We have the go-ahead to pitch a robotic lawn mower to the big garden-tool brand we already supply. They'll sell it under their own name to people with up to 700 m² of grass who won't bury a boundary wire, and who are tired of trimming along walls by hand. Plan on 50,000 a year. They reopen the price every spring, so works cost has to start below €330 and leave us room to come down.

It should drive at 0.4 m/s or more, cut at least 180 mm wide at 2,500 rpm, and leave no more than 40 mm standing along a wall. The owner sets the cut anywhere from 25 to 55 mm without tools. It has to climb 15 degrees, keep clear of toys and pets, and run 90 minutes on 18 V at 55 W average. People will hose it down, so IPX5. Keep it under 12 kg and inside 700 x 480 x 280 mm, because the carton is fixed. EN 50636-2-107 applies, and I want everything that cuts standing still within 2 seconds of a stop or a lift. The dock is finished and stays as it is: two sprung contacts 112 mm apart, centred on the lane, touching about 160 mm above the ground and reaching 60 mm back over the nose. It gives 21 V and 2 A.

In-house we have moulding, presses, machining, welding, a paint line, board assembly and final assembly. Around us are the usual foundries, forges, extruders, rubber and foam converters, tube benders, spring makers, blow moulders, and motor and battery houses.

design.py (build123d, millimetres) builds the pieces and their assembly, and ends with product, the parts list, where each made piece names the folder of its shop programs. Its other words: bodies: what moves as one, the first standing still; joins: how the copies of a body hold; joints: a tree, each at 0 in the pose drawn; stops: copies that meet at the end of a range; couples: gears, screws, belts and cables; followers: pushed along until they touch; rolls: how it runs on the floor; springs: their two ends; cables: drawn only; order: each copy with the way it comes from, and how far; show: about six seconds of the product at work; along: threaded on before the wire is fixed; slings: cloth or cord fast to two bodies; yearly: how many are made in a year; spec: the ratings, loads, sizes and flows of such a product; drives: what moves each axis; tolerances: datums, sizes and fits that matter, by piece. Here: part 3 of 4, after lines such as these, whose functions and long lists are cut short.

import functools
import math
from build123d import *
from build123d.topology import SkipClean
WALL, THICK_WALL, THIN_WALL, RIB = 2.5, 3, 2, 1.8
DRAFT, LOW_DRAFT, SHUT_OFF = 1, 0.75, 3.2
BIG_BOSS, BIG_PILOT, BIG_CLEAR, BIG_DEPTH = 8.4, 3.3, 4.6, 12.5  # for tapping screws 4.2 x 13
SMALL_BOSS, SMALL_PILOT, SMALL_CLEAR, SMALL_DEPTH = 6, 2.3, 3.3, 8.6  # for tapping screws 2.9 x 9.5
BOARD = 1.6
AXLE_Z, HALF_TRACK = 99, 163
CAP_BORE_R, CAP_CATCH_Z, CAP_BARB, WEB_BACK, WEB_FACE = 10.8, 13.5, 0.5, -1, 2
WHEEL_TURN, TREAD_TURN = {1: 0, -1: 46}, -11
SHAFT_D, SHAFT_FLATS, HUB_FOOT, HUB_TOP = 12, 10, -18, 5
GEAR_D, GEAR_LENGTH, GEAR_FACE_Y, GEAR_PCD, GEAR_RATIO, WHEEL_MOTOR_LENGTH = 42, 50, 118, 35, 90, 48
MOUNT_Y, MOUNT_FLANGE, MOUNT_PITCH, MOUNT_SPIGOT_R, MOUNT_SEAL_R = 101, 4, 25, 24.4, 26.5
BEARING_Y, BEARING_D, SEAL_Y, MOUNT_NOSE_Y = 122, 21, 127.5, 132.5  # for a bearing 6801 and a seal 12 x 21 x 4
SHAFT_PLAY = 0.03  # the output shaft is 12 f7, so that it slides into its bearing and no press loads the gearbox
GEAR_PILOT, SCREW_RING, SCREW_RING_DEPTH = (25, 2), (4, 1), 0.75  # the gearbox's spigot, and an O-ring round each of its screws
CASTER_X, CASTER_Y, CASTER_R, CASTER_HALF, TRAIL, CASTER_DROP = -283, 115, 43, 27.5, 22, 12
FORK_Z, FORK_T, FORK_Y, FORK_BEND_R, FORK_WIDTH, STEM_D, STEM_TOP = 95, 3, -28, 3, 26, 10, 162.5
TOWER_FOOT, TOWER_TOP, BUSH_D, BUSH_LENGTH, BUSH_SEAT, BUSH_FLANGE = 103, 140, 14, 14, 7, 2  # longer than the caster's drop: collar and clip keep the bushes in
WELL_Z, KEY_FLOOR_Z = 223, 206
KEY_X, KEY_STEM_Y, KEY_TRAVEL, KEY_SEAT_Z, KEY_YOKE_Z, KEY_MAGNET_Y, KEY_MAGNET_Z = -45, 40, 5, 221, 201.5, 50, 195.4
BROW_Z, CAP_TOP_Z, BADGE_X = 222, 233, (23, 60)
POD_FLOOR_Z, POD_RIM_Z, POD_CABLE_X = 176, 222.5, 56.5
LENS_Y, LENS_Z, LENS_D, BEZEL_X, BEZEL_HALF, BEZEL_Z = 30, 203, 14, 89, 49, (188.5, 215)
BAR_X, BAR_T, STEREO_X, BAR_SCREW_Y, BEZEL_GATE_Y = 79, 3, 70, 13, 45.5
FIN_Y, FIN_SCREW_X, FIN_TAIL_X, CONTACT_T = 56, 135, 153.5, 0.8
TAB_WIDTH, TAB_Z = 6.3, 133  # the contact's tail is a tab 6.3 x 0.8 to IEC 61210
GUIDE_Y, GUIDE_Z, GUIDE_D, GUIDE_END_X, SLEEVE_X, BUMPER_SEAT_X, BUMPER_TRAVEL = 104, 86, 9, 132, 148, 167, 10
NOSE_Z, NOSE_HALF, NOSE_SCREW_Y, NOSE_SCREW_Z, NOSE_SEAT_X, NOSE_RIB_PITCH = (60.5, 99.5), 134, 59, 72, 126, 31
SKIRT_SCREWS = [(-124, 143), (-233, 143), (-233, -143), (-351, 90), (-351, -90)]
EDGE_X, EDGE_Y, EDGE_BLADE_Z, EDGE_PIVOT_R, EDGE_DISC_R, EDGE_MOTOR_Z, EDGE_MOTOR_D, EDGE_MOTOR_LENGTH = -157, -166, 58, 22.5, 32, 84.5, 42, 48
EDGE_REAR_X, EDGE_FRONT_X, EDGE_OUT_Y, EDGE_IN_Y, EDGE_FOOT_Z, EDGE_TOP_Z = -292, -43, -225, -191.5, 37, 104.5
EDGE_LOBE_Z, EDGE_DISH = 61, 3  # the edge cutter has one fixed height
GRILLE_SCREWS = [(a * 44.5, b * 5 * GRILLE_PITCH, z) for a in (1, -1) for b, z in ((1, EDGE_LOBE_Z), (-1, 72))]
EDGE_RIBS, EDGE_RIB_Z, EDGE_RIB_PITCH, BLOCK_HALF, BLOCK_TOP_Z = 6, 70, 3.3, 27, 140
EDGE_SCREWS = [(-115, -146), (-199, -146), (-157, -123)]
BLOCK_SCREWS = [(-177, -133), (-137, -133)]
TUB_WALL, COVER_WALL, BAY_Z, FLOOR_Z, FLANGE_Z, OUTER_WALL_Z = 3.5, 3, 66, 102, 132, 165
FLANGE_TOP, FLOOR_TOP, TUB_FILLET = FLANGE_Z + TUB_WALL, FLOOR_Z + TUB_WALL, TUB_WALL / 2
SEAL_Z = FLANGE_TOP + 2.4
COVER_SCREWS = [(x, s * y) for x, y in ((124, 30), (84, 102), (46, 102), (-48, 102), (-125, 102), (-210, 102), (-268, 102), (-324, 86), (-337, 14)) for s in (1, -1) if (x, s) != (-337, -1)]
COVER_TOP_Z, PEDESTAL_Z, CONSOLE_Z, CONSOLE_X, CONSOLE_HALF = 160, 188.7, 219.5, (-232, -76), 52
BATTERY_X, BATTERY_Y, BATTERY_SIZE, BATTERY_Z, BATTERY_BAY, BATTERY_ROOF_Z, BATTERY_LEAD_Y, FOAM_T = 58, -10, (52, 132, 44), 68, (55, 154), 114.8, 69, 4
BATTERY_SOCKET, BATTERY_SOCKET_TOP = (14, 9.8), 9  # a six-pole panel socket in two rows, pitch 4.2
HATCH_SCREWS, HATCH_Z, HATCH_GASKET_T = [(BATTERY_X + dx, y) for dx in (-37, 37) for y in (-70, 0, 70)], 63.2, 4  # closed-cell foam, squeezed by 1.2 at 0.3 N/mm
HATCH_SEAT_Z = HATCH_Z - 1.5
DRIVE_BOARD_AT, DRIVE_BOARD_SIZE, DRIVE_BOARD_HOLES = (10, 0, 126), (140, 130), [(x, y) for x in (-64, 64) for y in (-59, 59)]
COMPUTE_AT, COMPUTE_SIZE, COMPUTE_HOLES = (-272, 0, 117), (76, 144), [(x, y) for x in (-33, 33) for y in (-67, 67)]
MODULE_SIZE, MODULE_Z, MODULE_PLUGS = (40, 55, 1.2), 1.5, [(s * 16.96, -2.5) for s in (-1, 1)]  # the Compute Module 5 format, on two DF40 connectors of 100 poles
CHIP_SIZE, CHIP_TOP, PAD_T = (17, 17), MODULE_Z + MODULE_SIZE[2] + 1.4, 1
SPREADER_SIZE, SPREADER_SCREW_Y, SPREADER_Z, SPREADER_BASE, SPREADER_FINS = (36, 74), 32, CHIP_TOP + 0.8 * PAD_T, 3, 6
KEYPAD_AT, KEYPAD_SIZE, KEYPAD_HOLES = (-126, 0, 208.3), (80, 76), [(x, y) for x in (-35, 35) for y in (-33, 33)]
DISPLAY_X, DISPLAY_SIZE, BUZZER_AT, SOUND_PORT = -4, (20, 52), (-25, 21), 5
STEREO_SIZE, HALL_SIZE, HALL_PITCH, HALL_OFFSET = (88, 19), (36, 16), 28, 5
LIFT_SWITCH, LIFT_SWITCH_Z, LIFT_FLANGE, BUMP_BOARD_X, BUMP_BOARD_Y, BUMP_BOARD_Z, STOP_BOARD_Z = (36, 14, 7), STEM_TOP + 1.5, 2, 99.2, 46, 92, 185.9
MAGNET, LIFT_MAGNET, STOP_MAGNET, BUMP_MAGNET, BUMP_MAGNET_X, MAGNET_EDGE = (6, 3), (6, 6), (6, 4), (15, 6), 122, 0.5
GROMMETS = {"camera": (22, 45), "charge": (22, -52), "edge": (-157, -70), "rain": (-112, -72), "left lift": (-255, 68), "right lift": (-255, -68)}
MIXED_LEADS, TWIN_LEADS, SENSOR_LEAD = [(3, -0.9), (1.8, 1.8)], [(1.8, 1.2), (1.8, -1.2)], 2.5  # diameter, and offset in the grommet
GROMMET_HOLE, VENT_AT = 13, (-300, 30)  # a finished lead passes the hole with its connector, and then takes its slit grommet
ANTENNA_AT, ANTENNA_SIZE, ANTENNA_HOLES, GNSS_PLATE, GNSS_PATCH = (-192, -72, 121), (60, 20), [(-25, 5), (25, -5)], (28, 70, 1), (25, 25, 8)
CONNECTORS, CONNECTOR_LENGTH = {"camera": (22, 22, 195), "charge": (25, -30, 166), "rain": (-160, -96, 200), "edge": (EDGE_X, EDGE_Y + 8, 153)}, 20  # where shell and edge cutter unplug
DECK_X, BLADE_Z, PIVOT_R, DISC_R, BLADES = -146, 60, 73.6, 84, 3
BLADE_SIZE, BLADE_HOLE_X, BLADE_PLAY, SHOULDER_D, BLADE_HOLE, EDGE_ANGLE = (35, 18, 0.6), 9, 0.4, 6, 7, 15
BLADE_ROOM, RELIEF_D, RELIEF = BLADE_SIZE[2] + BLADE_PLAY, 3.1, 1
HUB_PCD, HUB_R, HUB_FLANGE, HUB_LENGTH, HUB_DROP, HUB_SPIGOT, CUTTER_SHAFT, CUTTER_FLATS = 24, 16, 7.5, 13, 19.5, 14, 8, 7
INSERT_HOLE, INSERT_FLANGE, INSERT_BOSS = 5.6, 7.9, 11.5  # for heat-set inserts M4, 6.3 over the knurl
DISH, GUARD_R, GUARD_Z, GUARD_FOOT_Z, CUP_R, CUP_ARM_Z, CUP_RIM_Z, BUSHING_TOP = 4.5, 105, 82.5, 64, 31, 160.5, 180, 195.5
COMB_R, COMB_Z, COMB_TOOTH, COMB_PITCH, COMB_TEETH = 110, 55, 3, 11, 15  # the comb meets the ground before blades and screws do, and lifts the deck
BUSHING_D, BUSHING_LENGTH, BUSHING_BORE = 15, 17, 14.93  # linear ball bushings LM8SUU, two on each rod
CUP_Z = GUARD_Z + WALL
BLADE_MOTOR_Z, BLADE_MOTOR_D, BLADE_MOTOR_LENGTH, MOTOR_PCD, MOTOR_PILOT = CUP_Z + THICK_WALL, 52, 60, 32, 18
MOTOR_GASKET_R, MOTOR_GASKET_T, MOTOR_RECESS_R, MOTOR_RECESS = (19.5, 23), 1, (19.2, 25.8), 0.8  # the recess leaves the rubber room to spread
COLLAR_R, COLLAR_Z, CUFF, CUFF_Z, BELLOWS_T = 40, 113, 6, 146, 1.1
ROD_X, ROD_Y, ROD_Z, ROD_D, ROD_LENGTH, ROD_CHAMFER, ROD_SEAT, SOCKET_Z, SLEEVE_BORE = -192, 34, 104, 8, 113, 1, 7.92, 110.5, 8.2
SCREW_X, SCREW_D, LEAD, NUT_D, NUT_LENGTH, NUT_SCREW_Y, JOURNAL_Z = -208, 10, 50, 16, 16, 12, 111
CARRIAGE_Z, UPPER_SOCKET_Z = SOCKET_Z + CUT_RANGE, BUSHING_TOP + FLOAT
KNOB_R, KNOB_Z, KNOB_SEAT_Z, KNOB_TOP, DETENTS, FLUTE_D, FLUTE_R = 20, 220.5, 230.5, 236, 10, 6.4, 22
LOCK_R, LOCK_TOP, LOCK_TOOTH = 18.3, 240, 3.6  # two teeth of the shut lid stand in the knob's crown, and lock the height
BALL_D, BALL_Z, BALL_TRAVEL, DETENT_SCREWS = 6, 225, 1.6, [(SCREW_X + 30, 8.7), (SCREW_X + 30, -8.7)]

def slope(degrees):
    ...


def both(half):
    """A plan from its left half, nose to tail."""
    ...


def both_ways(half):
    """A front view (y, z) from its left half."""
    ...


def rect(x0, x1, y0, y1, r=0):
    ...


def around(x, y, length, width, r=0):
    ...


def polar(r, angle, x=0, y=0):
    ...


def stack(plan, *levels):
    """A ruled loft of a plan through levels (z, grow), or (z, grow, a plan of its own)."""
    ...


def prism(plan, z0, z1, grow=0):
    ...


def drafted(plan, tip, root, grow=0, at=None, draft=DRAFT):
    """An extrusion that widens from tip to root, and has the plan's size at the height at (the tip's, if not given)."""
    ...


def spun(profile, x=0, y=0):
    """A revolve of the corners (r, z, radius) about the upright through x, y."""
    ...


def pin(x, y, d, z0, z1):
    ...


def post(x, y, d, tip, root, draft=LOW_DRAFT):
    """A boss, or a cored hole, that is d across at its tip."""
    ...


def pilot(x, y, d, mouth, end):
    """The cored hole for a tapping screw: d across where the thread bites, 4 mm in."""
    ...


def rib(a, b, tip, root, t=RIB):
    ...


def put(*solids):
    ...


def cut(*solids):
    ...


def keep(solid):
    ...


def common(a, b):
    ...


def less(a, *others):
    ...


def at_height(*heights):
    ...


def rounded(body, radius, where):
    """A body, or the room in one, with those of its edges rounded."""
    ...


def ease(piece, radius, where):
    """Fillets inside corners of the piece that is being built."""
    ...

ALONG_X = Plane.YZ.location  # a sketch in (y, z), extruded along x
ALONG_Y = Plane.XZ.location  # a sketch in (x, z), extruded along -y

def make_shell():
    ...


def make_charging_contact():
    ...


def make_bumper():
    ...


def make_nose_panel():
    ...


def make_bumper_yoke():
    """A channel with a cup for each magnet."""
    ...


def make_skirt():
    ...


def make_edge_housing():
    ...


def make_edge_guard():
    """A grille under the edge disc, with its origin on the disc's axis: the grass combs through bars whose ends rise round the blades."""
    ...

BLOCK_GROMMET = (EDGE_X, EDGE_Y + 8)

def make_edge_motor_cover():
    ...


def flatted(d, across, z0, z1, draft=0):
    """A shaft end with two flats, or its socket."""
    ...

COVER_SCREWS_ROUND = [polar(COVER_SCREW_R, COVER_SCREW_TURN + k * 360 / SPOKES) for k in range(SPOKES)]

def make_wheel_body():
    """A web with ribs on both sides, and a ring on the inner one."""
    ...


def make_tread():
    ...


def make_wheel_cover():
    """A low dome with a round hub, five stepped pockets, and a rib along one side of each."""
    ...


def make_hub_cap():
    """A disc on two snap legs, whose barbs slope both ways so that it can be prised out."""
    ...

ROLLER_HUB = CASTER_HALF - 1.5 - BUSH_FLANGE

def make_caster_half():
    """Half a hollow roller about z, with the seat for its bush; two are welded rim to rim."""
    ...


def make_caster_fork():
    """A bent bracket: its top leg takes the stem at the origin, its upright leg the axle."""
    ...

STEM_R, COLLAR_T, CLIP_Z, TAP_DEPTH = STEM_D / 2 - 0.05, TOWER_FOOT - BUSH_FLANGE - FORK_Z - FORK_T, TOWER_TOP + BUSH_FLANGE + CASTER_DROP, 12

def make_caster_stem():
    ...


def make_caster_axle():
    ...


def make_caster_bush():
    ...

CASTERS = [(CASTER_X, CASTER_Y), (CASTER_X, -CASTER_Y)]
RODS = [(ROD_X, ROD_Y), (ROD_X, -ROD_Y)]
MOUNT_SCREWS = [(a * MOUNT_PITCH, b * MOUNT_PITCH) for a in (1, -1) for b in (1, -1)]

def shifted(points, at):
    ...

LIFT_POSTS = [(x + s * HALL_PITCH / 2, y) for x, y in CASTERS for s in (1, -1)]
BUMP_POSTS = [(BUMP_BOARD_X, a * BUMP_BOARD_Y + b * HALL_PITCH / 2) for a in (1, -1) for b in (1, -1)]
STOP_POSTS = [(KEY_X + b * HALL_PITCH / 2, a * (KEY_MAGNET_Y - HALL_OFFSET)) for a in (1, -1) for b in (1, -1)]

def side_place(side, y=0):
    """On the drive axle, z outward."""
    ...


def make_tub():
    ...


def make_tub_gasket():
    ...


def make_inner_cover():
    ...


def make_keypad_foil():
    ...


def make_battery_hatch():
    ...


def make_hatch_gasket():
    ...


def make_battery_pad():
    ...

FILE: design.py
def make_heat_spreader():
    """Bridges the processor module, and holds it in its connectors."""
    length, width = SPREADER_SIZE
    with BuildPart() as spreader:
        put(drafted(around(0, 0, length, width, 3), SPREADER_Z + SPREADER_BASE, SPREADER_Z, at=SPREADER_Z, draft=2))
        put(*(drafted(around(length * ((k + 0.5) / SPREADER_FINS - 0.5), 0, 1.6, width - 22, 0.7), 26, SPREADER_Z + 1, draft=1.5) for k in range(SPREADER_FINS)),
            *(spun([(0, 0), (3.1, 0), (3.3, SPREADER_Z), (3.1, 10.5), (0, 10.5)], 0, s * SPREADER_SCREW_Y) for s in (1, -1)))
        put(less(prism(around(0, 0, *CHIP_SIZE), CHIP_TOP + 0.1, SPREADER_Z, 1.8), prism(around(0, 0, *CHIP_SIZE), 0, SPREADER_Z + 1, 0.2)))  # a frame for the pad
        cut(*(post(0, s * SPREADER_SCREW_Y, SMALL_PILOT, SMALL_DEPTH, -1, draft=1) for s in (1, -1)))
    return spreader.part


def make_stereo_bar():
    """Holds both cameras at their distance; z forward from its back face."""
    with BuildPart() as bar:
        put(drafted(around(0, 0, 2 * LENS_Y + 24, 21, 4), BAR_T, 0, at=0, draft=2), *(post(s * BAR_SCREW_Y, 0, 7, STEREO_X - BAR_X + BAR_T, 1, draft=2) for s in (1, -1)))
        cut(*(post(s * LENS_Y, 0, LENS_D + 0.05, -1, BAR_T + 1, draft=1) for s in (1, -1)), *(post(s * BAR_SCREW_Y, 0, SMALL_CLEAR, -7, BAR_T + 1, draft=1) for s in (1, -1)))
    return bar.part

def make_motor_mount():
    """Carries a wheel's gearmotor, output bearing and seal; z outward from the centre plane."""
    bore, back, seat, radius = GEAR_D / 2 + 0.25, MOUNT_Y + MOUNT_FLANGE, BEARING_D / 2, THICK_WALL / 2
    groove = [(MOUNT_SEAL_R + s * 1.3, z, r) for s, z, r in ((-1, MOUNT_Y - 1, 0), (1, MOUNT_Y - 1, 0), (1, MOUNT_Y + 1.55, 0.4), (-1, MOUNT_Y + 1.55, 0.4))]
    with BuildPart() as mount:
        put(drafted(around(0, 0, 2 * MOUNT_PITCH + 11, 2 * MOUNT_PITCH + 11, 5.5), back, MOUNT_Y),
            spun([(0, MOUNT_Y - 8), (MOUNT_SPIGOT_R - 0.6, MOUNT_Y - 8), (MOUNT_SPIGOT_R - 0.1, MOUNT_Y - 7), (MOUNT_SPIGOT_R, MOUNT_Y), (MOUNT_SPIGOT_R, back),
                  (MOUNT_SPIGOT_R - 0.3, BEARING_Y, 2.4), (13.5, BEARING_Y, radius), (13.3, MOUNT_NOSE_Y), (0, MOUNT_NOSE_Y)]))
        ease(mount, radius, at_height(back))
        ease(mount, 0.7, at_height(MOUNT_Y))  # it clears the chamfer of the tub's bore
        cut(rounded(post(0, 0, 2 * bore, GEAR_FACE_Y, MOUNT_Y - 9), 0.8, at_height(GEAR_FACE_Y)),  # it clears the gearbox's chamfer
            pin(0, 0, GEAR_PILOT[0] + 0.1, GEAR_FACE_Y - 1, GEAR_FACE_Y + GEAR_PILOT[1] + 0.2),
            spun([(0, 110), (9, 110), (9, BEARING_Y), (seat, BEARING_Y), (seat, MOUNT_NOSE_Y - 0.5), (seat + 1, MOUNT_NOSE_Y + 0.5), (0, MOUNT_NOSE_Y + 0.5)]),
            spun(groove), *(pin(x, y, BIG_CLEAR, MOUNT_Y - 1, back + 1) for x, y in MOUNT_SCREWS), *(post(x, y, 7.9, BEARING_Y, BEARING_Y + 2) for x, y in GEAR_SCREWS),
            *(pin(x, y, d, GEAR_FACE_Y - 1, top) for x, y in GEAR_SCREWS for d, top in ((4.4, BEARING_Y + 1), (6.6, GEAR_FACE_Y + SCREW_RING_DEPTH))))
    return mount.part


GEAR_SCREWS = [polar(GEAR_PCD / 2, a) for a in range(0, 360, 90)]


# ================================================================ cutting deck (origin on the disc's axis), all
MOTOR_SCREWS = [polar(MOTOR_PCD / 2, a) for a in range(45, 360, 90)]
HUB_SCREWS = [polar(HUB_PCD / 2, 60 + k * 360 / BLADES) for k in range(BLADES)]
BLADE_ANGLES = [k * 360 / BLADES for k in range(BLADES)]


def motor_holes(z):
    return [pin(0, 0, MOTOR_PILOT + 0.2, z - 1, z + 5), *(pin(x, y, 4.4, z - 1, z + 5) for x, y in MOTOR_SCREWS)]


def cup_radius(z):
    return CUP_R - abs(CUP_ARM_Z - z) * slope(LOW_DRAFT)


CUP_BAND_R = cup_radius(CUFF_Z) + BELLOWS_T - 0.15  # the band squeezes the cuff until it bears on the cup's shoulder


def make_motor_cup():
    """A cup with two ribbed arms, which carry the sleeves for the bushings."""
    reach, cuff = ROD_X - DECK_X, CUFF_Z + CUFF
    body = spun([(0, CUP_Z), (cup_radius(CUP_Z), CUP_Z, 4), (cup_radius(cuff), cuff + 0.4, 1), (CUP_BAND_R, cuff + 1.4), (CUP_BAND_R, cuff + 2.8), (CUP_R + 1, CUP_ARM_Z - 3), (CUP_R + 1, CUP_ARM_Z),
                 (cup_radius(CUP_RIM_Z) + 1, CUP_RIM_Z), (0, CUP_RIM_Z)])
    arms = prism(both([(0, CUP_R - 3), (reach + 4, ROD_Y + 12.5, 12), (reach - 13, ROD_Y + 10, 9), (reach - 13, ROD_Y - 9, 6), (-CUP_R + 4, 6)]), CUP_ARM_Z, CUP_ARM_Z + THICK_WALL)
    sleeves = [post(reach, s * ROD_Y, BUSHING_D + 5, BUSHING_TOP, CUP_ARM_Z) for s in (1, -1)]
    ribs = [rib((reach, s * ROD_Y), polar(CUP_R - 2, s * a), CUP_RIM_Z - 1.5, CUP_ARM_Z + 1) for s in (1, -1) for a in (120, 155)]
    with BuildPart() as cup:
        put(body.fuse(arms, *sleeves, *ribs))
        ease(cup, 1, lambda p: CUP_ARM_Z - 0.1 < p.Z < CUP_RIM_Z - 2)
        cut(rounded(post(0, 0, 2 * (cup_radius(CUP_Z) - THICK_WALL + 0.2), BLADE_MOTOR_Z, CUP_RIM_Z + 1), 1.2, at_height(BLADE_MOTOR_Z)), *motor_holes(CUP_Z),
            spun(rect(*MOTOR_RECESS_R, BLADE_MOTOR_Z - MOTOR_RECESS, BLADE_MOTOR_Z + 1, 0.3)),
            *(pin(reach, s * ROD_Y, BUSHING_BORE, CUP_ARM_Z - 1, BUSHING_TOP + 1) for s in (1, -1)))
    return cup.part


def make_motor_gasket():
    """Lies outside the motor's screws, which clamp on the bare seat."""
    with BuildPart() as gasket:
        put(spun(rect(*MOTOR_GASKET_R, 0, MOTOR_GASKET_T)))
    return gasket.part


def make_blade_guard():
    """Its rim reaches under the blades: as a comb with ramps in front and behind, and as a runner on each side."""
    inner, runner_y = GUARD_R - WALL, COMB_PITCH * (COMB_TEETH + 1) / 2 - COMB_TOOTH / 2
    with BuildPart() as guard:
        put(spun([(0, GUARD_Z), (GUARD_R - 3, GUARD_Z, 3), (inner, GUARD_FOOT_Z), (COMB_R, GUARD_FOOT_Z), (COMB_R - 0.1, GUARD_FOOT_Z + WALL), (GUARD_R, GUARD_FOOT_Z + WALL, 1), (GUARD_R - 0.5, CUP_Z, 5.5), (0, CUP_Z)]))
        put(*(rib(polar(24, a), polar(GUARD_R - 2, a), GUARD_Z - 5, GUARD_Z + 1, 1.6) for a in range(0, 360, 30)))
        ramp = spun([(inner, GUARD_FOOT_Z), (inner + 0.2, COMB_Z), (inner + 1.2, COMB_Z), (COMB_R, GUARD_FOOT_Z - 2), (COMB_R, GUARD_FOOT_Z)])
        lanes = [rect(-COMB_R - 5, COMB_R + 5, y - COMB_TOOTH / 2, y + COMB_TOOTH / 2) for y in (COMB_PITCH * (k - (COMB_TEETH - 1) / 2) for k in range(COMB_TEETH))]
        lanes += [rect(-COMB_R, COMB_R, s * runner_y, s * (COMB_R + 5)) for s in (1, -1)]
        put(*(common(ramp, drafted(lane, COMB_Z - 1, GUARD_FOOT_Z + 1, at=GUARD_FOOT_Z)) for lane in lanes))
        outside = spun([(GUARD_R - 0.5, COMB_Z - 1), (COMB_R + 1, COMB_Z - 1), (COMB_R + 1, GUARD_FOOT_Z), (GUARD_R, GUARD_FOOT_Z)])
        cut(*(common(outside, drafted(rect(-COMB_R, COMB_R, s * (runner_y + COMB_TOOTH), s * (COMB_R + 5)), GUARD_FOOT_Z + 1, COMB_Z - 2, at=GUARD_FOOT_Z)) for s in (1, -1)))  # a runner is one wall thick
        keep(stack(around(0, 0, 3 * COMB_R, 2 * GUARD_R + 1), (COMB_Z - 1, -0.2), (GUARD_FOOT_Z, 0), (CUP_Z + 1, -0.4)))  # room for the edge cutter
        cut(*motor_holes(GUARD_Z))
    return guard.part


def make_bellows():
    """A rolling boot from the motor cup to the tub's collar; thin and 30 Shore A, so that the deck sinks by its own weight."""
    cup, t, low = cup_radius(CUFF_Z), BELLOWS_T, FLOOR_Z - 1
    bore = COLLAR_R - THICK_WALL - 0.1
    with BuildPart() as bellows:
        put(spun([(cup, CUFF_Z + CUFF), (cup, CUFF_Z), (cup + 0.6, low, 2.3), (bore - 0.6, low, 2.3), (bore, COLLAR_Z), (COLLAR_R, COLLAR_Z), (COLLAR_R, COLLAR_Z - CUFF),
                  (COLLAR_R + t, COLLAR_Z - CUFF), (COLLAR_R + t, COLLAR_Z + t, t), (bore - t, COLLAR_Z + t, t), (bore - 0.6 - t, low + t, 2.3 - t), (cup + 0.6 + t, low + t, 2.3 - t),
                  (cup + t, CUFF_Z), (cup + t, CUFF_Z + CUFF)]))
    return bellows.part


def make_cutter_hub():
    with BuildPart() as hub:
        put(spun([(4.6, -2.5), (HUB_SPIGOT / 2 - 0.2, -2.5), (HUB_SPIGOT / 2 - 0.1, 0), (HUB_R, 0), (HUB_R - 0.2, HUB_FLANGE), (7.6, HUB_FLANGE, 1), (7.3, HUB_LENGTH), (0, HUB_LENGTH), (0, 0), (4.5, 0)]))
        cut(flatted(CUTTER_SHAFT + 0.06, CUTTER_FLATS + 0.06, 3, HUB_LENGTH + 1, 0.6), pin(0, 0, 4.4, -1, 4), *(pin(x, y, 4, -1, HUB_FLANGE + 1) for x, y in HUB_SCREWS))
    return hub.part


def disc_features(pivot_r, hub_z):
    """A disc's bosses for the blades, and its holes for inserts, hub and screws."""
    pivots, bore, recess = [polar(pivot_r, a) for a in BLADE_ANGLES], INSERT_HOLE / 2, INSERT_FLANGE / 2 + 0.1
    return ([post(x, y, INSERT_BOSS, 10, 1) for x, y in pivots],
            [*(spun([(0, -1), (recess, -1), (recess, RELIEF), (bore, RELIEF), (bore, 8), (0, 8)], x, y) for x, y in pivots),
             pin(0, 0, HUB_SPIGOT, hub_z - 4, hub_z + 1), *(pin(x, y, 4.4, hub_z - 4, hub_z + 1) for x, y in HUB_SCREWS)])


def make_blade_disc():
    t = THICK_WALL
    bosses, holes = disc_features(PIVOT_R, DISH + t)
    with BuildPart() as disc:
        put(spun([(0, DISH), (30, DISH, 30), (56, 0, 30), (DISC_R, 0, 3), (DISC_R + 0.15, 8), (DISC_R - 2.2, 8), (DISC_R - 2.4, t, 1), (56, t, 30), (30, DISH + t, 30), (0, DISH + t)]))
        put(*bosses, less(Compound([rib(polar(34, a), polar(DISC_R - 1, a), DISH + t, 1) for a in range(30, 390, 60)]), spun([(0, 0), (56, 0), (56, 1.5), (30, DISH + 1.5), (0, DISH + 1.5)])))
        cut(*holes)
    return disc.part


def make_edge_disc():
    """Dished, so that the blades fold under the heads of its screws."""
    t, dish_r = THICK_WALL, HUB_R + 0.4
    bosses, holes = disc_features(EDGE_PIVOT_R, EDGE_DISH + t)
    with BuildPart() as disc:
        put(spun([(0, EDGE_DISH), (dish_r, EDGE_DISH), (dish_r + 0.6, 0), (EDGE_DISC_R, 0), (EDGE_DISC_R - 0.1, 6), (EDGE_DISC_R - 2, 6), (EDGE_DISC_R - 2.1, t),
                  (dish_r + t, t), (dish_r + t - 0.6, EDGE_DISH + t, 1.5), (0, EDGE_DISH + t)]), *bosses)
        cut(*holes)
    return disc.part


BLADE_PLAN = rect(-BLADE_HOLE_X, BLADE_SIZE[0] - BLADE_HOLE_X, -BLADE_SIZE[1] / 2, BLADE_SIZE[1] / 2)


def make_blade():
    half, t = BLADE_SIZE[1] / 2, BLADE_SIZE[2]
    bevel = t / slope(EDGE_ANGLE)
    with BuildPart() as blade:
        put(prism(BLADE_PLAN, 0, t))
        keep(ALONG_X * prism(both_ways([(half - bevel, t), (half, 0)]), -20, 40))
        cut(pin(0, 0, BLADE_HOLE, -1, 2))
    return blade.part


def make_blade_screw():
    """A shoulder screw; z = 0 under its head, the shank toward -z."""
    with BuildPart() as screw:
        put(spun([(0, 2.6), (4, 2.6), (5, 1.6), (5, 0), (SHOULDER_D / 2, 0), (SHOULDER_D / 2, -BLADE_ROOM), (RELIEF_D / 2, -BLADE_ROOM), (RELIEF_D / 2, -BLADE_ROOM - RELIEF),
                  (2, -BLADE_ROOM - RELIEF), (2, -BLADE_ROOM - 6), (0, -BLADE_ROOM - 6)]))
        cut(hexagon(3, 0.6, 3))
    return screw.part


def make_height_carriage():
    """Origin on the lead screw."""
    rods, top = shifted(RODS, (-SCREW_X, 0)), CUP_ARM_Z
    plan = both([(16, 16, 6), (25, ROD_Y + 2, 7), (14, ROD_Y + 10, 7), (-14, 24, 6)])
    with BuildPart() as carriage:
        put(drafted(plan, top - 9, top, at=top))
        cut(drafted(plan, top - THICK_WALL, top - 10, -2.2))
        put(*(post(x, y, ROD_D + 5, CARRIAGE_Z, top) for x, y in rods), *(post(0, s * NUT_SCREW_Y, SMALL_BOSS, top - 9, top - 1) for s in (1, -1)))
        cut(*(pin(x, y, SLEEVE_BORE, CARRIAGE_Z - 1, top + 1) for x, y in rods), pin(0, 0, NUT_D + 0.3, top - 4, top + 1), *(pilot(0, s * NUT_SCREW_Y, SMALL_PILOT, top, top - 7.5) for s in (1, -1)))
    return carriage.part


def make_guide_rod():
    r, c = ROD_D / 2, ROD_CHAMFER
    with BuildPart() as rod:
        put(spun([(0, 0), (r - c, 0), (r, c), (r, ROD_LENGTH - c), (r - c, ROD_LENGTH), (0, ROD_LENGTH)]))
    return rod.part


def make_height_knob():
    """Its flutes are grip and detent, and the gaps in its crown take the lid's teeth: one for each 5 mm of cutting height."""
    turns, inner = [k * 360 / DETENTS for k in range(DETENTS)], KNOB_R - 3.1
    with BuildPart() as knob:
        put(spun([(0, KNOB_Z), (KNOB_R, KNOB_Z), (KNOB_R - 0.25, LOCK_TOP, 1), (inner + 0.2, LOCK_TOP, 0.6), (inner, KNOB_TOP, 1), (0, KNOB_TOP)]))
        cut(*(Rot(Z=a) * drafted(rect(inner - 1.2, KNOB_R + 1, -LOCK_TOOTH / 2, LOCK_TOOTH / 2), KNOB_TOP, LOCK_TOP + 1, 0.3) for a in turns))
        cut(spun([(6.5, KNOB_Z - 1), (inner, KNOB_Z - 1), (inner - 0.2, KNOB_TOP - WALL, WALL / 2), (6.7, KNOB_TOP - WALL, WALL / 2)]), *(post(*polar(FLUTE_R, a), FLUTE_D, KNOB_Z - 1, LOCK_TOP + 1) for a in turns),
            flatted(8.05, 6.05, KNOB_SEAT_Z, KNOB_Z - 1, LOW_DRAFT), pin(0, 0, 4.4, KNOB_SEAT_Z - 1, KNOB_TOP), post(0, 0, 8.4, KNOB_SEAT_Z + WALL, KNOB_TOP + 1),
            *(Rot(Z=-a) * prism(rect(11 if k % 2 else 8, 15.5, -0.5, 0.5), KNOB_TOP - 0.4, KNOB_TOP + 1) for k, a in enumerate(turns[:-1])))
    return knob.part


BALL_X = SCREW_X + FLUTE_R - FLUTE_D / 2 - slope(LOW_DRAFT) * (BALL_Z - KNOB_Z + 1) + BALL_D / 2
DETENT_SPRING = dict(outer=5.6, wire=0.7, fitted=12.8)  # while the lid is open, 9.4 N on the ball holds 0.2 N m or more; the deck's weight turns the knob with 0.08
DETENT_SPRING_X = BALL_X + 2.15
DETENT_BACK_X = DETENT_SPRING_X + DETENT_SPRING["fitted"]


def detent_bore(mouth):
    """For ball and spring, round a pin that guides the spring and stops the ball."""
    return ALONG_X * post(0, BALL_Z, BALL_D + 0.2, DETENT_BACK_X, mouth, draft=0.6).cut(post(0, BALL_Z, 3.2, BALL_X + BALL_D / 2 + BALL_TRAVEL, DETENT_BACK_X + 1))


def make_detent():
    """Holds the sprung ball that lies in the knob's flutes; the tick on its top is the dial's index."""
    front, top, (x, y) = SCREW_X + KNOB_R + 0.6, BALL_Z + 5, DETENT_SCREWS[0]
    with BuildPart() as detent:
        put(drafted(rect(front, DETENT_BACK_X + THIN_WALL, -4.9, 4.9, 0.8), top, CONSOLE_Z, at=CONSOLE_Z), prism(around(x, 0, 9, 2 * y + 8, 4), CONSOLE_Z, CONSOLE_Z + THIN_WALL))
        cut(detent_bore(front - 1), *(pin(x, y, SMALL_CLEAR, CONSOLE_Z - 1, top) for x, y in DETENT_SCREWS), prism(rect(front + 1, front + 7, -0.5, 0.5), top - 0.4, top + 1))
    return detent.part


def coil(outer, wire, fitted):
    with BuildPart() as spring:
        put(spun(rect(outer / 2 - wire, outer / 2, 0, fitted)))
    return spring.part


KEY_SPRING = dict(outer=9, wire=0.7, fitted=KEY_SEAT_Z - KEY_FLOOR_Z)
BUMPER_SPRING = dict(outer=13, wire=1, fitted=BUMPER_SEAT_X - SLEEVE_X)  # 5 to 19 N each; with the wheels' brake, a hit at full speed gives 240 N on a probe of 60 N/mm


def make_key_spring():
    return coil(**KEY_SPRING)


def make_detent_spring():
    return coil(**DETENT_SPRING)


def make_bumper_spring():
    return coil(**BUMPER_SPRING)


# ================================================================ bare circuit boards
HALL_HOLES = [(s * HALL_PITCH / 2, 0) for s in (1, -1)]
STEREO_HOLES = [(s * BAR_SCREW_Y, 0) for s in (1, -1)]
SPREADER_HOLES = [(0, s * SPREADER_SCREW_Y) for s in (1, -1)]
BOARD_CORNER, BOARD_HOLE = 2, 3.2


def bare_board(size, holes):
    with BuildPart() as board:
        put(prism(around(0, 0, *size, BOARD_CORNER), 0, BOARD))
        cut(*(pin(x, y, BOARD_HOLE, -1, 3) for x, y in holes))
    return board.part


def make_drive_board():
    return bare_board(DRIVE_BOARD_SIZE, DRIVE_BOARD_HOLES)


def make_compute_board():
    return bare_board(COMPUTE_SIZE, COMPUTE_HOLES + SPREADER_HOLES)


def make_keypad_board():
    return bare_board(KEYPAD_SIZE, KEYPAD_HOLES)


def make_stereo_board():
    return bare_board(STEREO_SIZE, STEREO_HOLES)


def make_hall_board():
    return bare_board(HALL_SIZE, HALL_HOLES)


# ================================================================ bought parts
def hexagon(across, z0, z1):
    return prism([polar(across / math.sqrt(3), a) for a in range(0, 360, 60)], z0, z1)


def turned(*profile):
    with BuildPart() as part:
        put(spun(profile))
    return part.part


def block(length, width, height, r=0):
    with BuildPart() as part:
        put(prism(around(0, 0, length, width, r), 0, height))
    return part.part


def make_tapping_screw(d, length):
    head, high = 1.9 * d, 0.83 * d
    with BuildPart() as screw:
        put(spun([(0, -length), (0.1 * d, -length), (d / 2, 0.8 * d - length), (d / 2, 0), (head / 2, 0), (head / 2, 0.55 * high), (0.33 * head, high), (0, high)]))
        cut(*(Rot(Z=a) * prism(around(0, 0, d, 0.22 * d), 0.4 * high, 5) for a in (0, 90)))
    return screw.part


def make_button_screw(d, length):
    head, high = {4: (7.6, 2.2), 5: (9.5, 2.75), 6: (10.5, 3.3)}[d]
    with BuildPart() as screw:
        put(spun([(0, -length), (0.39 * d, -length), (d / 2, 0.12 * d - length), (d / 2, 0), (head / 2, 0), (head / 2, 0.15 * high), (0.42 * head, 0.55 * high), (0.24 * head, high), (0, high)]))
        cut(hexagon(0.62 * d, 0.4 * high, 5))
    return screw.part


def make_ring(bore, outer, height):
    return turned(*rect(bore / 2, outer / 2, 0, height))


def make_insert():
    """Its flange takes the blade screw's shoulder; the knurl is drawn at its root"""
    flange, root = INSERT_FLANGE / 2, INSERT_HOLE / 2 + 0.04
    return turned((2.15, 0), (flange, 0), (flange, -RELIEF), (root, -RELIEF), (root, -7), (2, -7), (2, -RELIEF), (2.15, -RELIEF))


def make_puck(d, height, edge=0):
    return turned((0, 0), (d / 2, 0, edge), (d / 2, height, edge), (0, height))


def make_block(length, width, height, r):
    return block(length, width, height, r)


def make_o_ring(bore, cord):
    with BuildPart() as ring:
        Torus((bore + cord) / 2, cord / 2)
    return ring.part


def make_e_clip():
    with BuildPart() as clip:
        put(spun(rect(4, 8, 0, 1)))
        cut(prism([(0, 3.2), (10, 3.6), (10, -3.6), (0, -3.2)], -1, 2))
    return clip.part


def make_rain_pin():
    return turned((0, 0), (1.2, 0), (1.5, 0.3), (1.5, 11.7), (1.2, 12), (0, 12))


def make_shaft_seal():
    lip = SHAFT_D / 2 - 0.15
    return turned((10.62, 0), (10.62, 4), (lip + 0.9, 4), (lip, 1.4), (lip + 1, 0.5), (lip + 1.7, 2.8), (9.3, 2.8), (9.3, 0))


def make_grommet(*leads):
    """A sealing grommet with a bore for each lead (diameter, offset); its slit is shut."""
    neck = GROMMET_HOLE / 2
    with BuildPart() as grommet:
        put(spun([(0, -COVER_WALL - 1.2), (neck + 0.4, -COVER_WALL - 1.2), (neck + 0.8, -COVER_WALL), (neck, -COVER_WALL), (neck, 0), (neck + 1.8, 0), (neck + 1.3, 1.5), (0, 1.5)]))
        cut(*(pin(0, y, d, -5, 2) for d, y in leads))
    return grommet.part


def make_connector(d, *leads):
    """A mated in-line pair; the leads are drawn straight through it"""
    half = CONNECTOR_LENGTH / 2
    with BuildPart() as connector:
        put(spun([(0, -half), (d / 2 - 1, -half), (d / 2, 3 - half), (d / 2, half - 3), (d / 2 - 1, half), (0, half)]))
        cut(*(pin(0, y, lead, -half - 1, half + 1) for lead, y in leads))
    return connector.part


def make_battery_socket():
    """Its flange lies on the bay's roof, and two ears snap under it; z = 0 under the roof."""
    length, width = BATTERY_SOCKET
    with BuildPart() as body:
        put(prism(around(0, 0, length, width), -10, BATTERY_SOCKET_TOP), prism(around(0, 0, length + 4, width), TUB_WALL, TUB_WALL + 1.5))
        put(*(ALONG_Y * prism([(s * (length / 2 - 1), -5), (s * length / 2, -5), (s * (length / 2 + 0.6), -0.05), (s * (length / 2 - 1), -0.05)], -2, 2) for s in (1, -1)))
        cut(prism(around(0, 0, length - 2, width - 2), -11, -2), *(prism(around(s * (length / 2 - 1.7), 0, 1.4, width - 2), -3, 3) for s in (1, -1)))
    return body.part


def make_battery_plug():
    length, width = BATTERY_SOCKET
    with BuildPart() as body:
        put(prism(around(0, 0, length - 2.1, width - 2.1), -10, -2), prism(around(0, 0, length, width - 1), -19, -10))
    return body.part


def make_ball(d):
    with BuildPart() as ball:
        Sphere(d / 2)
    return ball.part


def make_linear_bushing():
    bore, r = ROD_D / 2 + 0.02, BUSHING_D / 2
    return turned((bore, 0), (r - 0.5, 0), (r, 0.5), (r, BUSHING_LENGTH - 0.5), (r - 0.5, BUSHING_LENGTH), (bore, BUSHING_LENGTH))


def make_lift_switch():
    """A Hall switch potted in a case with two ears; it senses 1.5 over its underside."""
    length, width, height = LIFT_SWITCH
    with BuildPart() as switch:
        put(prism(around(0, 0, length, width, 3), 0, LIFT_FLANGE), prism(around(0, 0, HALL_PITCH - 8, width), 0, height))
        cut(*(pin(x, y, BOARD_HOLE, -1, height) for x, y in HALL_HOLES))
    return switch.part


def make_processor():
    """The module with its chip, and its two mated connectors, which stand on the compute board."""
    length, width, thick = MODULE_SIZE
    with BuildPart() as module:
        put(prism(around(0, 0, length, width, 3), MODULE_Z, MODULE_Z + thick), prism(around(0, 0, *CHIP_SIZE), MODULE_Z, CHIP_TOP), *(prism(around(x, y, 3, 22.6), 0, MODULE_Z) for x, y in MODULE_PLUGS))
    return module.part


def make_gnss_antenna():
    """z = 0 on top of the patch."""
    under = -GNSS_PATCH[2]
    with BuildPart() as antenna:
        put(prism(around(0, 0, *GNSS_PATCH[:2], 3), under, 0), prism(around(0, 0, *GNSS_PLATE[:2], 3), under - GNSS_PLATE[2], under))
    return antenna.part


def make_lte_antenna():
    return bare_board(ANTENNA_SIZE, ANTENNA_HOLES)


def make_tab_receptacle():
    """A flag receptacle; the tab's end lies at z = 0, and the lead leaves toward -x."""
    with BuildPart() as receptacle:
        put(prism(around(0, 0, TAB_WIDTH + 1.4, 3), -1, 7), ALONG_X * pin(0, -2, 3.4, -TAB_WIDTH / 2 - 0.7, TAB_WIDTH / 2 + 0.7))
        cut(prism(around(0, 0, TAB_WIDTH, CONTACT_T - 0.06), 0, 8))
    return receptacle.part


def make_camera_module():
    front = BEZEL_X - BAR_X + BAR_T - 0.1
    with BuildPart() as camera:
        put(prism(around(0, 0, 17, 17, 1), -4, 0), spun([(0, 0), (LENS_D / 2, 0), (LENS_D / 2, front), (5, front), (3.5, front - 1.2), (2, front - 0.5, 4), (0, front - 0.4)]))
    return camera.part


def make_motor_stator(d, length):
    """A brushless motor's case and winding behind its face at z = 0; the shaft leaves toward -z."""
    bore, gap = CUTTER_SHAFT / 2 + 0.03, 0.27 * d + 0.3
    with BuildPart() as stator:
        put(spun([(bore, -5), (MOTOR_PILOT / 2, -5), (MOTOR_PILOT / 2, 0), (d / 2, 0), (d / 2, length - 2), (d / 2 - 2, length), (0, length), (0, length - 2), (bore, length - 2),
                  (bore, length - 10), (gap, length - 10), (gap, 9), (bore, 9)]))
        cut(*(pin(x, y, 4, -1, 8) for x, y in MOTOR_SCREWS))
    return stator.part


def make_motor_rotor(d, length):
    r, tip = CUTTER_SHAFT / 2, 3 - HUB_DROP
    with BuildPart() as rotor:
        put(spun([(0, -6), (r, -6), (r, 9.05), (0.27 * d, 9.05), (0.27 * d, length - 10.05), (r, length - 10.05), (r, length - 3), (0, length - 3)]), flatted(CUTTER_SHAFT, CUTTER_FLATS, tip, -6))
        cut(pin(0, 0, 4, tip - 1, tip + 9))
    return rotor.part


GEAR_BACK = GEAR_FACE_Y - GEAR_LENGTH
WHEEL_MOTOR_BACK, SHAFT_END = GEAR_BACK - WHEEL_MOTOR_LENGTH, HALF_TRACK + HUB_TOP - 3


def make_wheel_stator():
    r = GEAR_D / 2
    return turned((0, WHEEL_MOTOR_BACK), (r - 2, WHEEL_MOTOR_BACK), (r, WHEEL_MOTOR_BACK + 2), (r, GEAR_BACK), (2.55, GEAR_BACK), (2.55, GEAR_BACK - 6), (11.8, GEAR_BACK - 6),
                  (11.8, WHEEL_MOTOR_BACK + 10), (2.55, WHEEL_MOTOR_BACK + 10), (2.55, WHEEL_MOTOR_BACK + 2), (0, WHEEL_MOTOR_BACK + 2))


def make_wheel_rotor():
    return turned((0, WHEEL_MOTOR_BACK + 3), (2.5, WHEEL_MOTOR_BACK + 3), (2.5, WHEEL_MOTOR_BACK + 10.05), (11.5, WHEEL_MOTOR_BACK + 10.05), (11.5, GEAR_BACK - 6.05), (2.5, GEAR_BACK - 6.05),
                  (2.5, GEAR_BACK + 4), (4, GEAR_BACK + 4), (4, GEAR_BACK + 12), (0, GEAR_BACK + 12))


def make_gearbox():
    r, pilot_r, nose = GEAR_D / 2, GEAR_PILOT[0] / 2, GEAR_FACE_Y + GEAR_PILOT[1]
    with BuildPart() as gearbox:
        put(spun([(5, GEAR_BACK), (r, GEAR_BACK), (r, GEAR_FACE_Y - 0.5), (r - 0.5, GEAR_FACE_Y), (pilot_r, GEAR_FACE_Y), (pilot_r, nose), (SHAFT_D / 2 + 0.05, nose),
                  (SHAFT_D / 2 + 0.05, GEAR_FACE_Y - 12), (r - 3.5, GEAR_FACE_Y - 12), (r - 3.5, GEAR_BACK + 3), (5, GEAR_BACK + 3)]))
        cut(*(pin(x, y, 4, GEAR_FACE_Y - 8, GEAR_FACE_Y + 1) for x, y in GEAR_SCREWS))
    return gearbox.part


def make_gearbox_output():
    r, shaft, shoulder = GEAR_D / 2 - 4, (SHAFT_D - SHAFT_PLAY) / 2, HALF_TRACK + HUB_FOOT - 1
    with BuildPart() as output:
        put(spun([(4.3, GEAR_BACK + 3.05), (r, GEAR_BACK + 3.05), (r, GEAR_FACE_Y - 12.05), (shaft, GEAR_FACE_Y - 12.05), (shaft, shoulder), (0, shoulder), (0, GEAR_BACK + 12.5), (4.3, GEAR_BACK + 12.5)]),
            common(flatted(2 * shaft, SHAFT_FLATS, shoulder, SHAFT_END), spun([(0, shoulder), (shaft + 1, shoulder), (shaft + 1, SHAFT_END - 1.8), (shaft - 0.8, SHAFT_END), (0, SHAFT_END)])))
        cut(pin(0, 0, 5, SHAFT_END - 12, SHAFT_END + 1))
    return output.part


def make_lead_screw():
    top = UPPER_SOCKET_Z - 0.4
    with BuildPart() as screw:
        put(spun([(0, FLOOR_TOP + 0.6), (2.6, FLOOR_TOP + 0.6), (3, FLOOR_TOP + 1), (3, JOURNAL_Z), (SCREW_D / 2, JOURNAL_Z), (SCREW_D / 2, top), (4, top), (4, KNOB_Z - 0.5), (0, KNOB_Z - 0.5)]),
            common(flatted(8, 6, KNOB_Z - 0.5, KNOB_SEAT_Z), spun([(0, top), (5, top), (5, KNOB_SEAT_Z - 1.8), (3.2, KNOB_SEAT_Z), (0, KNOB_SEAT_Z)])))
        cut(pin(0, 0, 4, KNOB_SEAT_Z - 9, KNOB_SEAT_Z + 1))
    return screw.part


def make_lead_nut():
    top = CUP_ARM_Z + THICK_WALL
    with BuildPart() as nut:
        put(pin(0, 0, NUT_D, CUP_ARM_Z - THICK_WALL, CUP_ARM_Z - THICK_WALL + NUT_LENGTH), prism(around(0, 0, NUT_D + 2, 2 * NUT_SCREW_Y + 8, 8), CUP_ARM_Z, top))
        cut(pin(0, 0, SCREW_D + 0.1, 140, 180), *(pin(0, s * NUT_SCREW_Y, SMALL_CLEAR, CUP_ARM_Z - 1, top + 1) for s in (1, -1)))
    return nut.part


# ================================================================ places
FLIP = Rot(X=180)
SIDES = {"left": 1, "right": -1}
DISC_Z, EDGE_DISC_Z = BLADE_Z + BLADE_ROOM, EDGE_BLADE_Z + BLADE_ROOM
CUTTERS = {"blade": (DECK_X, 0, BLADE_MOTOR_Z, BLADE_Z, PIVOT_R), "edge": (EDGE_X, EDGE_Y, EDGE_MOTOR_Z, EDGE_BLADE_Z, EDGE_PIVOT_R)}
HUBS = [Pos(x, y, face - HUB_DROP) for x, y, face, _, _ in CUTTERS.values()]
PIVOTS = [Pos(x, y, z) * Rot(Z=a) * Pos(r, 0) for x, y, _, z, r in CUTTERS.values() for a in BLADE_ANGLES]
DRIVES = [side_place(s) for s in SIDES.values()]
WHEELS = [side_place(s, HALF_TRACK) * Rot(Z=WHEEL_TURN[s]) for s in SIDES.values()]
ROLLERS = [Pos(x - TRAIL, y, CASTER_R) * Rot(X=-90) for x, y in CASTERS]
HALL_BOARDS = [*(Pos(BUMP_BOARD_X, s * BUMP_BOARD_Y, BUMP_BOARD_Z) * Rot(Z=90) for s in (1, -1)),
               *(Pos(KEY_X, s * (KEY_MAGNET_Y - HALL_OFFSET), STOP_BOARD_Z) * Rot(Z=90 - 90 * s) * FLIP for s in (1, -1))]
BAR, STEREO, BUMPER_YOKE = ALONG_X * Pos(0, LENS_Z, BAR_X - BAR_T), ALONG_X * Pos(0, LENS_Z, STEREO_X) * FLIP, ALONG_X * Pos(0, GUIDE_Z, GUIDE_END_X)
MODULE = Pos(*COMPUTE_AT) * Pos(Z=BOARD)
GNSS_X, GNSS_Z = 62, CAP_TOP_Z - 2.2


def from_above(points, z):
    return [Pos(x, y, z) for x, y in points]


def from_below(points, z):
    return [Pos(x, y, z) * FLIP for x, y in points]


def in_cover(*grommets):
    return from_above([GROMMETS[name] for name in grommets], COVER_TOP_Z)


if __name__ == "__main__":
    big, small, long_screw = make_tapping_screw(4.2, 13), make_tapping_screw(2.9, 9.5), make_tapping_screw(2.9, 19)
    m4, m5, m6 = make_button_screw(4, 10), make_button_screw(5, 12), make_button_screw(6, 12)
    wheel_body, tread, wheel_cover, hub_cap, mount = make_wheel_body(), make_tread(), make_wheel_cover(), make_hub_cap(), make_motor_mount()
    wheel_stator, wheel_rotor, gearbox, output, screw_ring = make_wheel_stator(), make_wheel_rotor(), make_gearbox(), make_gearbox_output(), make_o_ring(*SCREW_RING)
    outer_ring, inner_ring, shaft_seal, mount_ring, wheel_washer = make_ring(15, 21, 5), make_ring(12, 14.9, 5), make_shaft_seal(), make_o_ring(51, 2), make_ring(5.3, 10, 1)
    half, fork, stem, axle, bush, clip, caster_washer = make_caster_half(), make_caster_fork(), make_caster_stem(), make_caster_axle(), make_caster_bush(), make_e_clip(), make_ring(10.5, 20, 2)

    hub, blade, blade_screw, insert, rod, magnet = make_cutter_hub(), make_blade(), make_blade_screw(), make_insert(), make_guide_rod(), make_puck(*MAGNET)
    mixed, twin, single = make_grommet(*MIXED_LEADS), make_grommet(*TWIN_LEADS), make_grommet((SENSOR_LEAD, 0))
    hall, camera, contact, rain_pin, bushing, key_spring, bumper_spring = make_hall_board(), make_camera_module(), make_charging_contact(), make_rain_pin(), make_linear_bushing(), make_key_spring(), make_bumper_spring()
    assembly = Compound(children=[
        Location() * make_tub(),  # Tub-1
        Pos(Z=FLANGE_TOP) * make_tub_gasket(),  # Tub gasket-1
        Location() * make_inner_cover(),  # Inner cover-1
        *[place * big for place in from_above(COVER_SCREWS, SEAL_Z + COVER_WALL)],  # Cover screw
        *[place * mixed for place in [in_cover("camera")[0] * Rot(Z=180), *in_cover("edge"), Pos(*BLOCK_GROMMET, BLOCK_TOP_Z) * Rot(Z=180), Pos(POD_CABLE_X, 0, POD_FLOOR_Z + COVER_WALL)]],  # Mixed grommet
        *[place * twin for place in in_cover("charge", "rain")],  # Twin grommet
        *[place * single for place in in_cover("left lift", "right lift")],  # Sensor grommet
        Pos(*CONNECTORS["camera"]) * Rot(X=-90) * make_connector(11, *MIXED_LEADS),  # Camera connector-1
        Pos(*CONNECTORS["edge"]) * Rot(Z=180) * make_connector(11, *MIXED_LEADS),  # Edge connector-1
        *[Pos(*CONNECTORS[lead]) * Rot(Y=90) * make_connector(8, *TWIN_LEADS) for lead in ("charge", "rain")],  # Twin connector
        Pos(*VENT_AT, COVER_TOP_Z) * make_puck(12, 0.4),  # Vent membrane-1
        Pos(*shifted([BUZZER_AT], KEYPAD_AT)[0], CONSOLE_Z - COVER_WALL - 0.2) * make_puck(10, 0.2),  # Sound mesh-1
        Pos(BATTERY_X, BATTERY_Y, BATTERY_Z) * make_block(*BATTERY_SIZE, 4),  # Battery-1
        Pos(BATTERY_X, BATTERY_Y, BATTERY_ROOF_Z - FOAM_T) * make_battery_pad(),  # Battery pad-1
        Pos(BATTERY_X, BATTERY_LEAD_Y, BATTERY_ROOF_Z) * make_battery_socket(),  # Battery socket-1
        Pos(BATTERY_X, BATTERY_LEAD_Y, BATTERY_ROOF_Z) * make_battery_plug(),  # Battery plug-1
        Pos(BATTERY_X, 0, BAY_Z - HATCH_GASKET_T) * make_hatch_gasket(),  # Hatch gasket-1
        Location() * make_battery_hatch(),  # Battery hatch-1
        *[place * big for place in from_below(HATCH_SCREWS, HATCH_SEAT_Z)],  # Hatch screw

        Pos(*DRIVE_BOARD_AT) * make_drive_board(),  # Drive board-1
        *[place * small for place in from_above(shifted(DRIVE_BOARD_HOLES, DRIVE_BOARD_AT), DRIVE_BOARD_AT[2] + BOARD)],  # Drive board screw
        Pos(*COMPUTE_AT) * make_compute_board(),  # Compute board-1
        *[place * small for place in from_above(shifted(COMPUTE_HOLES, COMPUTE_AT), COMPUTE_AT[2] + BOARD)],  # Compute board screw
        MODULE * make_processor(),  # Processor-1
        MODULE * Pos(Z=CHIP_TOP) * make_block(*CHIP_SIZE, PAD_T, 0),  # Thermal pad-1
        MODULE * make_heat_spreader(),  # Heat spreader-1
        *[place * small for place in from_below(shifted(SPREADER_HOLES, COMPUTE_AT), COMPUTE_AT[2])],  # Spreader screw
        Pos(*ANTENNA_AT) * make_lte_antenna(),  # LTE antenna-1
        *[place * small for place in from_above(shifted(ANTENNA_HOLES, ANTENNA_AT), ANTENNA_AT[2] + BOARD)],  # Antenna screw
        Pos(*KEYPAD_AT) * make_keypad_board(),  # Keypad board-1
        *[place * small for place in from_below(shifted(KEYPAD_HOLES, KEYPAD_AT), KEYPAD_AT[2])],  # Keypad screw
        Pos(*KEYPAD_AT[:2], CONSOLE_Z) * make_keypad_foil(),  # Keypad foil-1
        *[place * hall for place in HALL_BOARDS],  # Hall board
        *[place * small for place in from_above(BUMP_POSTS, BUMP_BOARD_Z + BOARD) + from_below(STOP_POSTS, STOP_BOARD_Z - BOARD)],  # Hall board screw
        *[place * make_lift_switch() for place in from_above(CASTERS, LIFT_SWITCH_Z)],  # Lift switch
        *[place * small for place in from_above(LIFT_POSTS, LIFT_SWITCH_Z + LIFT_FLANGE)],  # Lift switch screw

        *[place * wheel_stator for place in DRIVES],  # Wheel motor stator
        *[place * wheel_rotor for place in DRIVES],  # Wheel motor rotor
        *[place * gearbox for place in DRIVES],  # Wheel gearbox
        *[place * Rot(Z=WHEEL_TURN[s]) * output for place, s in zip(DRIVES, SIDES.values())],  # Gearbox output
        *[place * mount for place in DRIVES],  # Motor mount
        *[place * at * screw_ring for place in DRIVES for at in from_above(GEAR_SCREWS, GEAR_FACE_Y + SCREW_RING_DEPTH / 2)],  # Gearbox O-ring
        *[place * at * m4 for place in DRIVES for at in from_above(GEAR_SCREWS, BEARING_Y)],  # Gearbox screw with thread lock
        *[place * at * big for place in DRIVES for at in from_above(MOUNT_SCREWS, MOUNT_Y + MOUNT_FLANGE)],  # Mount screw
        *[place * Pos(Z=MOUNT_Y + 0.75) * mount_ring for place in DRIVES],  # Mount O-ring
        *[place * Pos(Z=BEARING_Y) * outer_ring for place in DRIVES],  # Wheel bearing outer ring
        *[place * Pos(Z=BEARING_Y) * inner_ring for place in DRIVES],  # Wheel bearing inner ring
        *[place * Pos(Z=SEAL_Y) * shaft_seal for place in DRIVES],  # Shaft seal
        *[place * wheel_body for place in WHEELS],  # Wheel body
        *[place * Rot(Z=TREAD_TURN) * tread for place in WHEELS],  # Tread
        *[place * wheel_cover for place in WHEELS],  # Wheel cover
        *[place * at * small for place in WHEELS for at in from_below(COVER_SCREWS_ROUND, WEB_BACK)],  # Wheel cover screw
        *[place * Pos(Z=HUB_TOP) * wheel_washer for place in WHEELS],  # Wheel washer
        *[place * Pos(Z=HUB_TOP + 1) * m5 for place in WHEELS],  # Wheel screw with thread lock
        *[place * hub_cap for place in WHEELS],  # Hub cap

        *[place * bush for at in CASTERS for place in (Pos(*at, TOWER_FOOT), Pos(*at, TOWER_TOP) * FLIP)] + [place * turn * Pos(Z=-ROLLER_HUB) * bush for place in ROLLERS for turn in (FLIP, Location())],  # Caster bush
        *[place * stem for place in from_above(CASTERS, FORK_Z + FORK_T)],  # Caster stem
        *[Pos(x, y, CLIP_Z + 0.05) * Rot(Z=-math.copysign(90, y)) * clip for x, y in CASTERS],  # Stem clip
        *[place * make_puck(*LIFT_MAGNET) for place in from_above(CASTERS, STEM_TOP - LIFT_MAGNET[1])],  # Lift magnet
        *[Pos(*at) * fork for at in CASTERS],  # Caster fork
        *[place * m6 for place in from_below(CASTERS, FORK_Z)],  # Stem screw with thread lock
        *[place * Pos(Z=FORK_Y) * axle for place in ROLLERS],  # Caster axle
        *[place * Pos(Z=FORK_Y) * caster_washer for place in ROLLERS],  # Caster washer
        *[place * Pos(Z=FORK_Y - FORK_T) * FLIP * m6 for place in ROLLERS],  # Axle screw with thread lock
        *[place * turn * half for place in ROLLERS for turn in (Location(), FLIP)],  # Caster half

        *[place * rod for place in from_above(RODS, ROD_Z)],  # Guide rod
        Pos(SCREW_X) * make_lead_screw(),  # Lead screw-1
        Pos(SCREW_X) * make_lead_nut(),  # Lead nut-1
        Pos(SCREW_X) * make_height_carriage(),  # Height carriage-1
        *[Pos(SCREW_X, s * NUT_SCREW_Y, CUP_ARM_Z + THICK_WALL) * small for s in (1, -1)],  # Nut screw
        Pos(SCREW_X, 0, CONSOLE_Z - 1.3) * make_o_ring(8, 2),  # Knob O-ring-1
        Pos(SCREW_X) * make_height_knob(),  # Height knob-1
        Pos(SCREW_X, 0, KNOB_SEAT_Z + WALL) * m4,  # Knob screw with thread lock-1
        Location() * make_detent(),  # Detent-1
        Pos(BALL_X, 0, BALL_Z) * make_ball(BALL_D),  # Detent ball-1
        ALONG_X * Pos(0, BALL_Z, DETENT_SPRING_X) * make_detent_spring(),  # Detent spring-1
        *[place * small for place in from_above(DETENT_SCREWS, CONSOLE_Z + THIN_WALL)],  # Detent screw
        *[place * bushing for z in (BUSHING_TOP - BUSHING_LENGTH, CUP_ARM_Z + 0.3) for place in from_above(RODS, z)],  # Linear bushing
        Pos(DECK_X) * make_motor_cup(),  # Motor cup-1
        Pos(DECK_X) * make_bellows(),  # Bellows-1
        Pos(DECK_X, 0, CUFF_Z + 1.5) * make_ring(2 * CUP_BAND_R, 2 * CUP_BAND_R + 1.5, 7),  # Cup band-1
        Pos(DECK_X, 0, COLLAR_Z - CUFF + 0.5) * make_ring(2 * (COLLAR_R + BELLOWS_T - 0.15), 2 * (COLLAR_R + BELLOWS_T + 0.6), 4.6),  # Collar band-1
        Pos(DECK_X, 0, BLADE_MOTOR_Z - MOTOR_RECESS) * make_motor_gasket(),  # Motor gasket-1
        Pos(DECK_X) * make_blade_guard(),  # Blade guard-1
        Pos(DECK_X, 0, BLADE_MOTOR_Z) * make_motor_stator(BLADE_MOTOR_D, BLADE_MOTOR_LENGTH),  # Blade motor stator-1
        Pos(DECK_X, 0, BLADE_MOTOR_Z) * make_motor_rotor(BLADE_MOTOR_D, BLADE_MOTOR_LENGTH),  # Blade motor rotor-1
        Pos(EDGE_X, EDGE_Y, EDGE_MOTOR_Z) * make_motor_stator(EDGE_MOTOR_D, EDGE_MOTOR_LENGTH),  # Edge motor stator-1
        Pos(EDGE_X, EDGE_Y, EDGE_MOTOR_Z) * make_motor_rotor(EDGE_MOTOR_D, EDGE_MOTOR_LENGTH),  # Edge motor rotor-1
        *[place * m4 for place in from_below(shifted(MOTOR_SCREWS, (DECK_X, 0)), GUARD_Z) + from_below(shifted(MOTOR_SCREWS, (EDGE_X, EDGE_Y)), EDGE_MOTOR_Z - THICK_WALL)],  # Motor screw with thread lock
        *[place * hub for place in HUBS],  # Cutter hub
        *[place * FLIP * m4 for place in HUBS],  # Hub screw with thread lock
        Pos(DECK_X, 0, DISC_Z) * make_blade_disc(),  # Blade disc-1
        Pos(EDGE_X, EDGE_Y, EDGE_DISC_Z) * make_edge_disc(),  # Edge disc-1
        *[place * at * m4 for place in HUBS for at in from_below(HUB_SCREWS, -THICK_WALL)],  # Disc screw with thread lock
        *[place * Pos(Z=BLADE_ROOM) * FLIP * insert for place in PIVOTS],  # Blade insert
        *[place * blade for place in PIVOTS],  # Blade
        *[place * FLIP * blade_screw for place in PIVOTS],  # Blade screw with thread lock

        Location() * make_edge_housing(),  # Edge housing-1
        Pos(EDGE_X, EDGE_Y) * make_edge_guard(),  # Edge guard-1
        *[Pos(EDGE_X + x, EDGE_Y + y, z - WALL) * FLIP * big for x, y, z in GRILLE_SCREWS],  # Edge guard screw
        Location() * make_edge_motor_cover(),  # Edge motor cover-1
        *[place * small for place in from_above(BLOCK_SCREWS, EDGE_TOP_Z + THIN_WALL)],  # Edge cover screw
        *[place * big for place in from_below(EDGE_SCREWS, FLANGE_Z - WALL)],  # Edge screw
        Location() * make_skirt(),  # Skirt-1
        *[place * big for place in from_below(SKIRT_SCREWS, FLANGE_Z - WALL)],  # Skirt screw
        Location() * make_nose_panel(),  # Nose panel-1
        *[ALONG_X * Pos(s * NOSE_SCREW_Y, NOSE_SCREW_Z, NOSE_SEAT_X + 2.3) * big for s in (1, -1)],  # Nose screw
        Location() * make_bumper(),  # Bumper-1
        *[ALONG_X * Pos(s * GUIDE_Y, GUIDE_Z, SLEEVE_X) * bumper_spring for s in (1, -1)],  # Bumper spring
        BUMPER_YOKE * make_bumper_yoke(),  # Bumper yoke-1
        *[BUMPER_YOKE * Pos(s * GUIDE_Y, 0, -WALL) * FLIP * big for s in (1, -1)],  # Bumper screw
        *[BUMPER_YOKE * Pos(s * BUMP_BOARD_Y, 0, BUMP_MAGNET_X - GUIDE_END_X) * make_puck(*BUMP_MAGNET, MAGNET_EDGE) for s in (1, -1)],  # Bumper magnet

        Location() * make_shell(),  # Shell-1
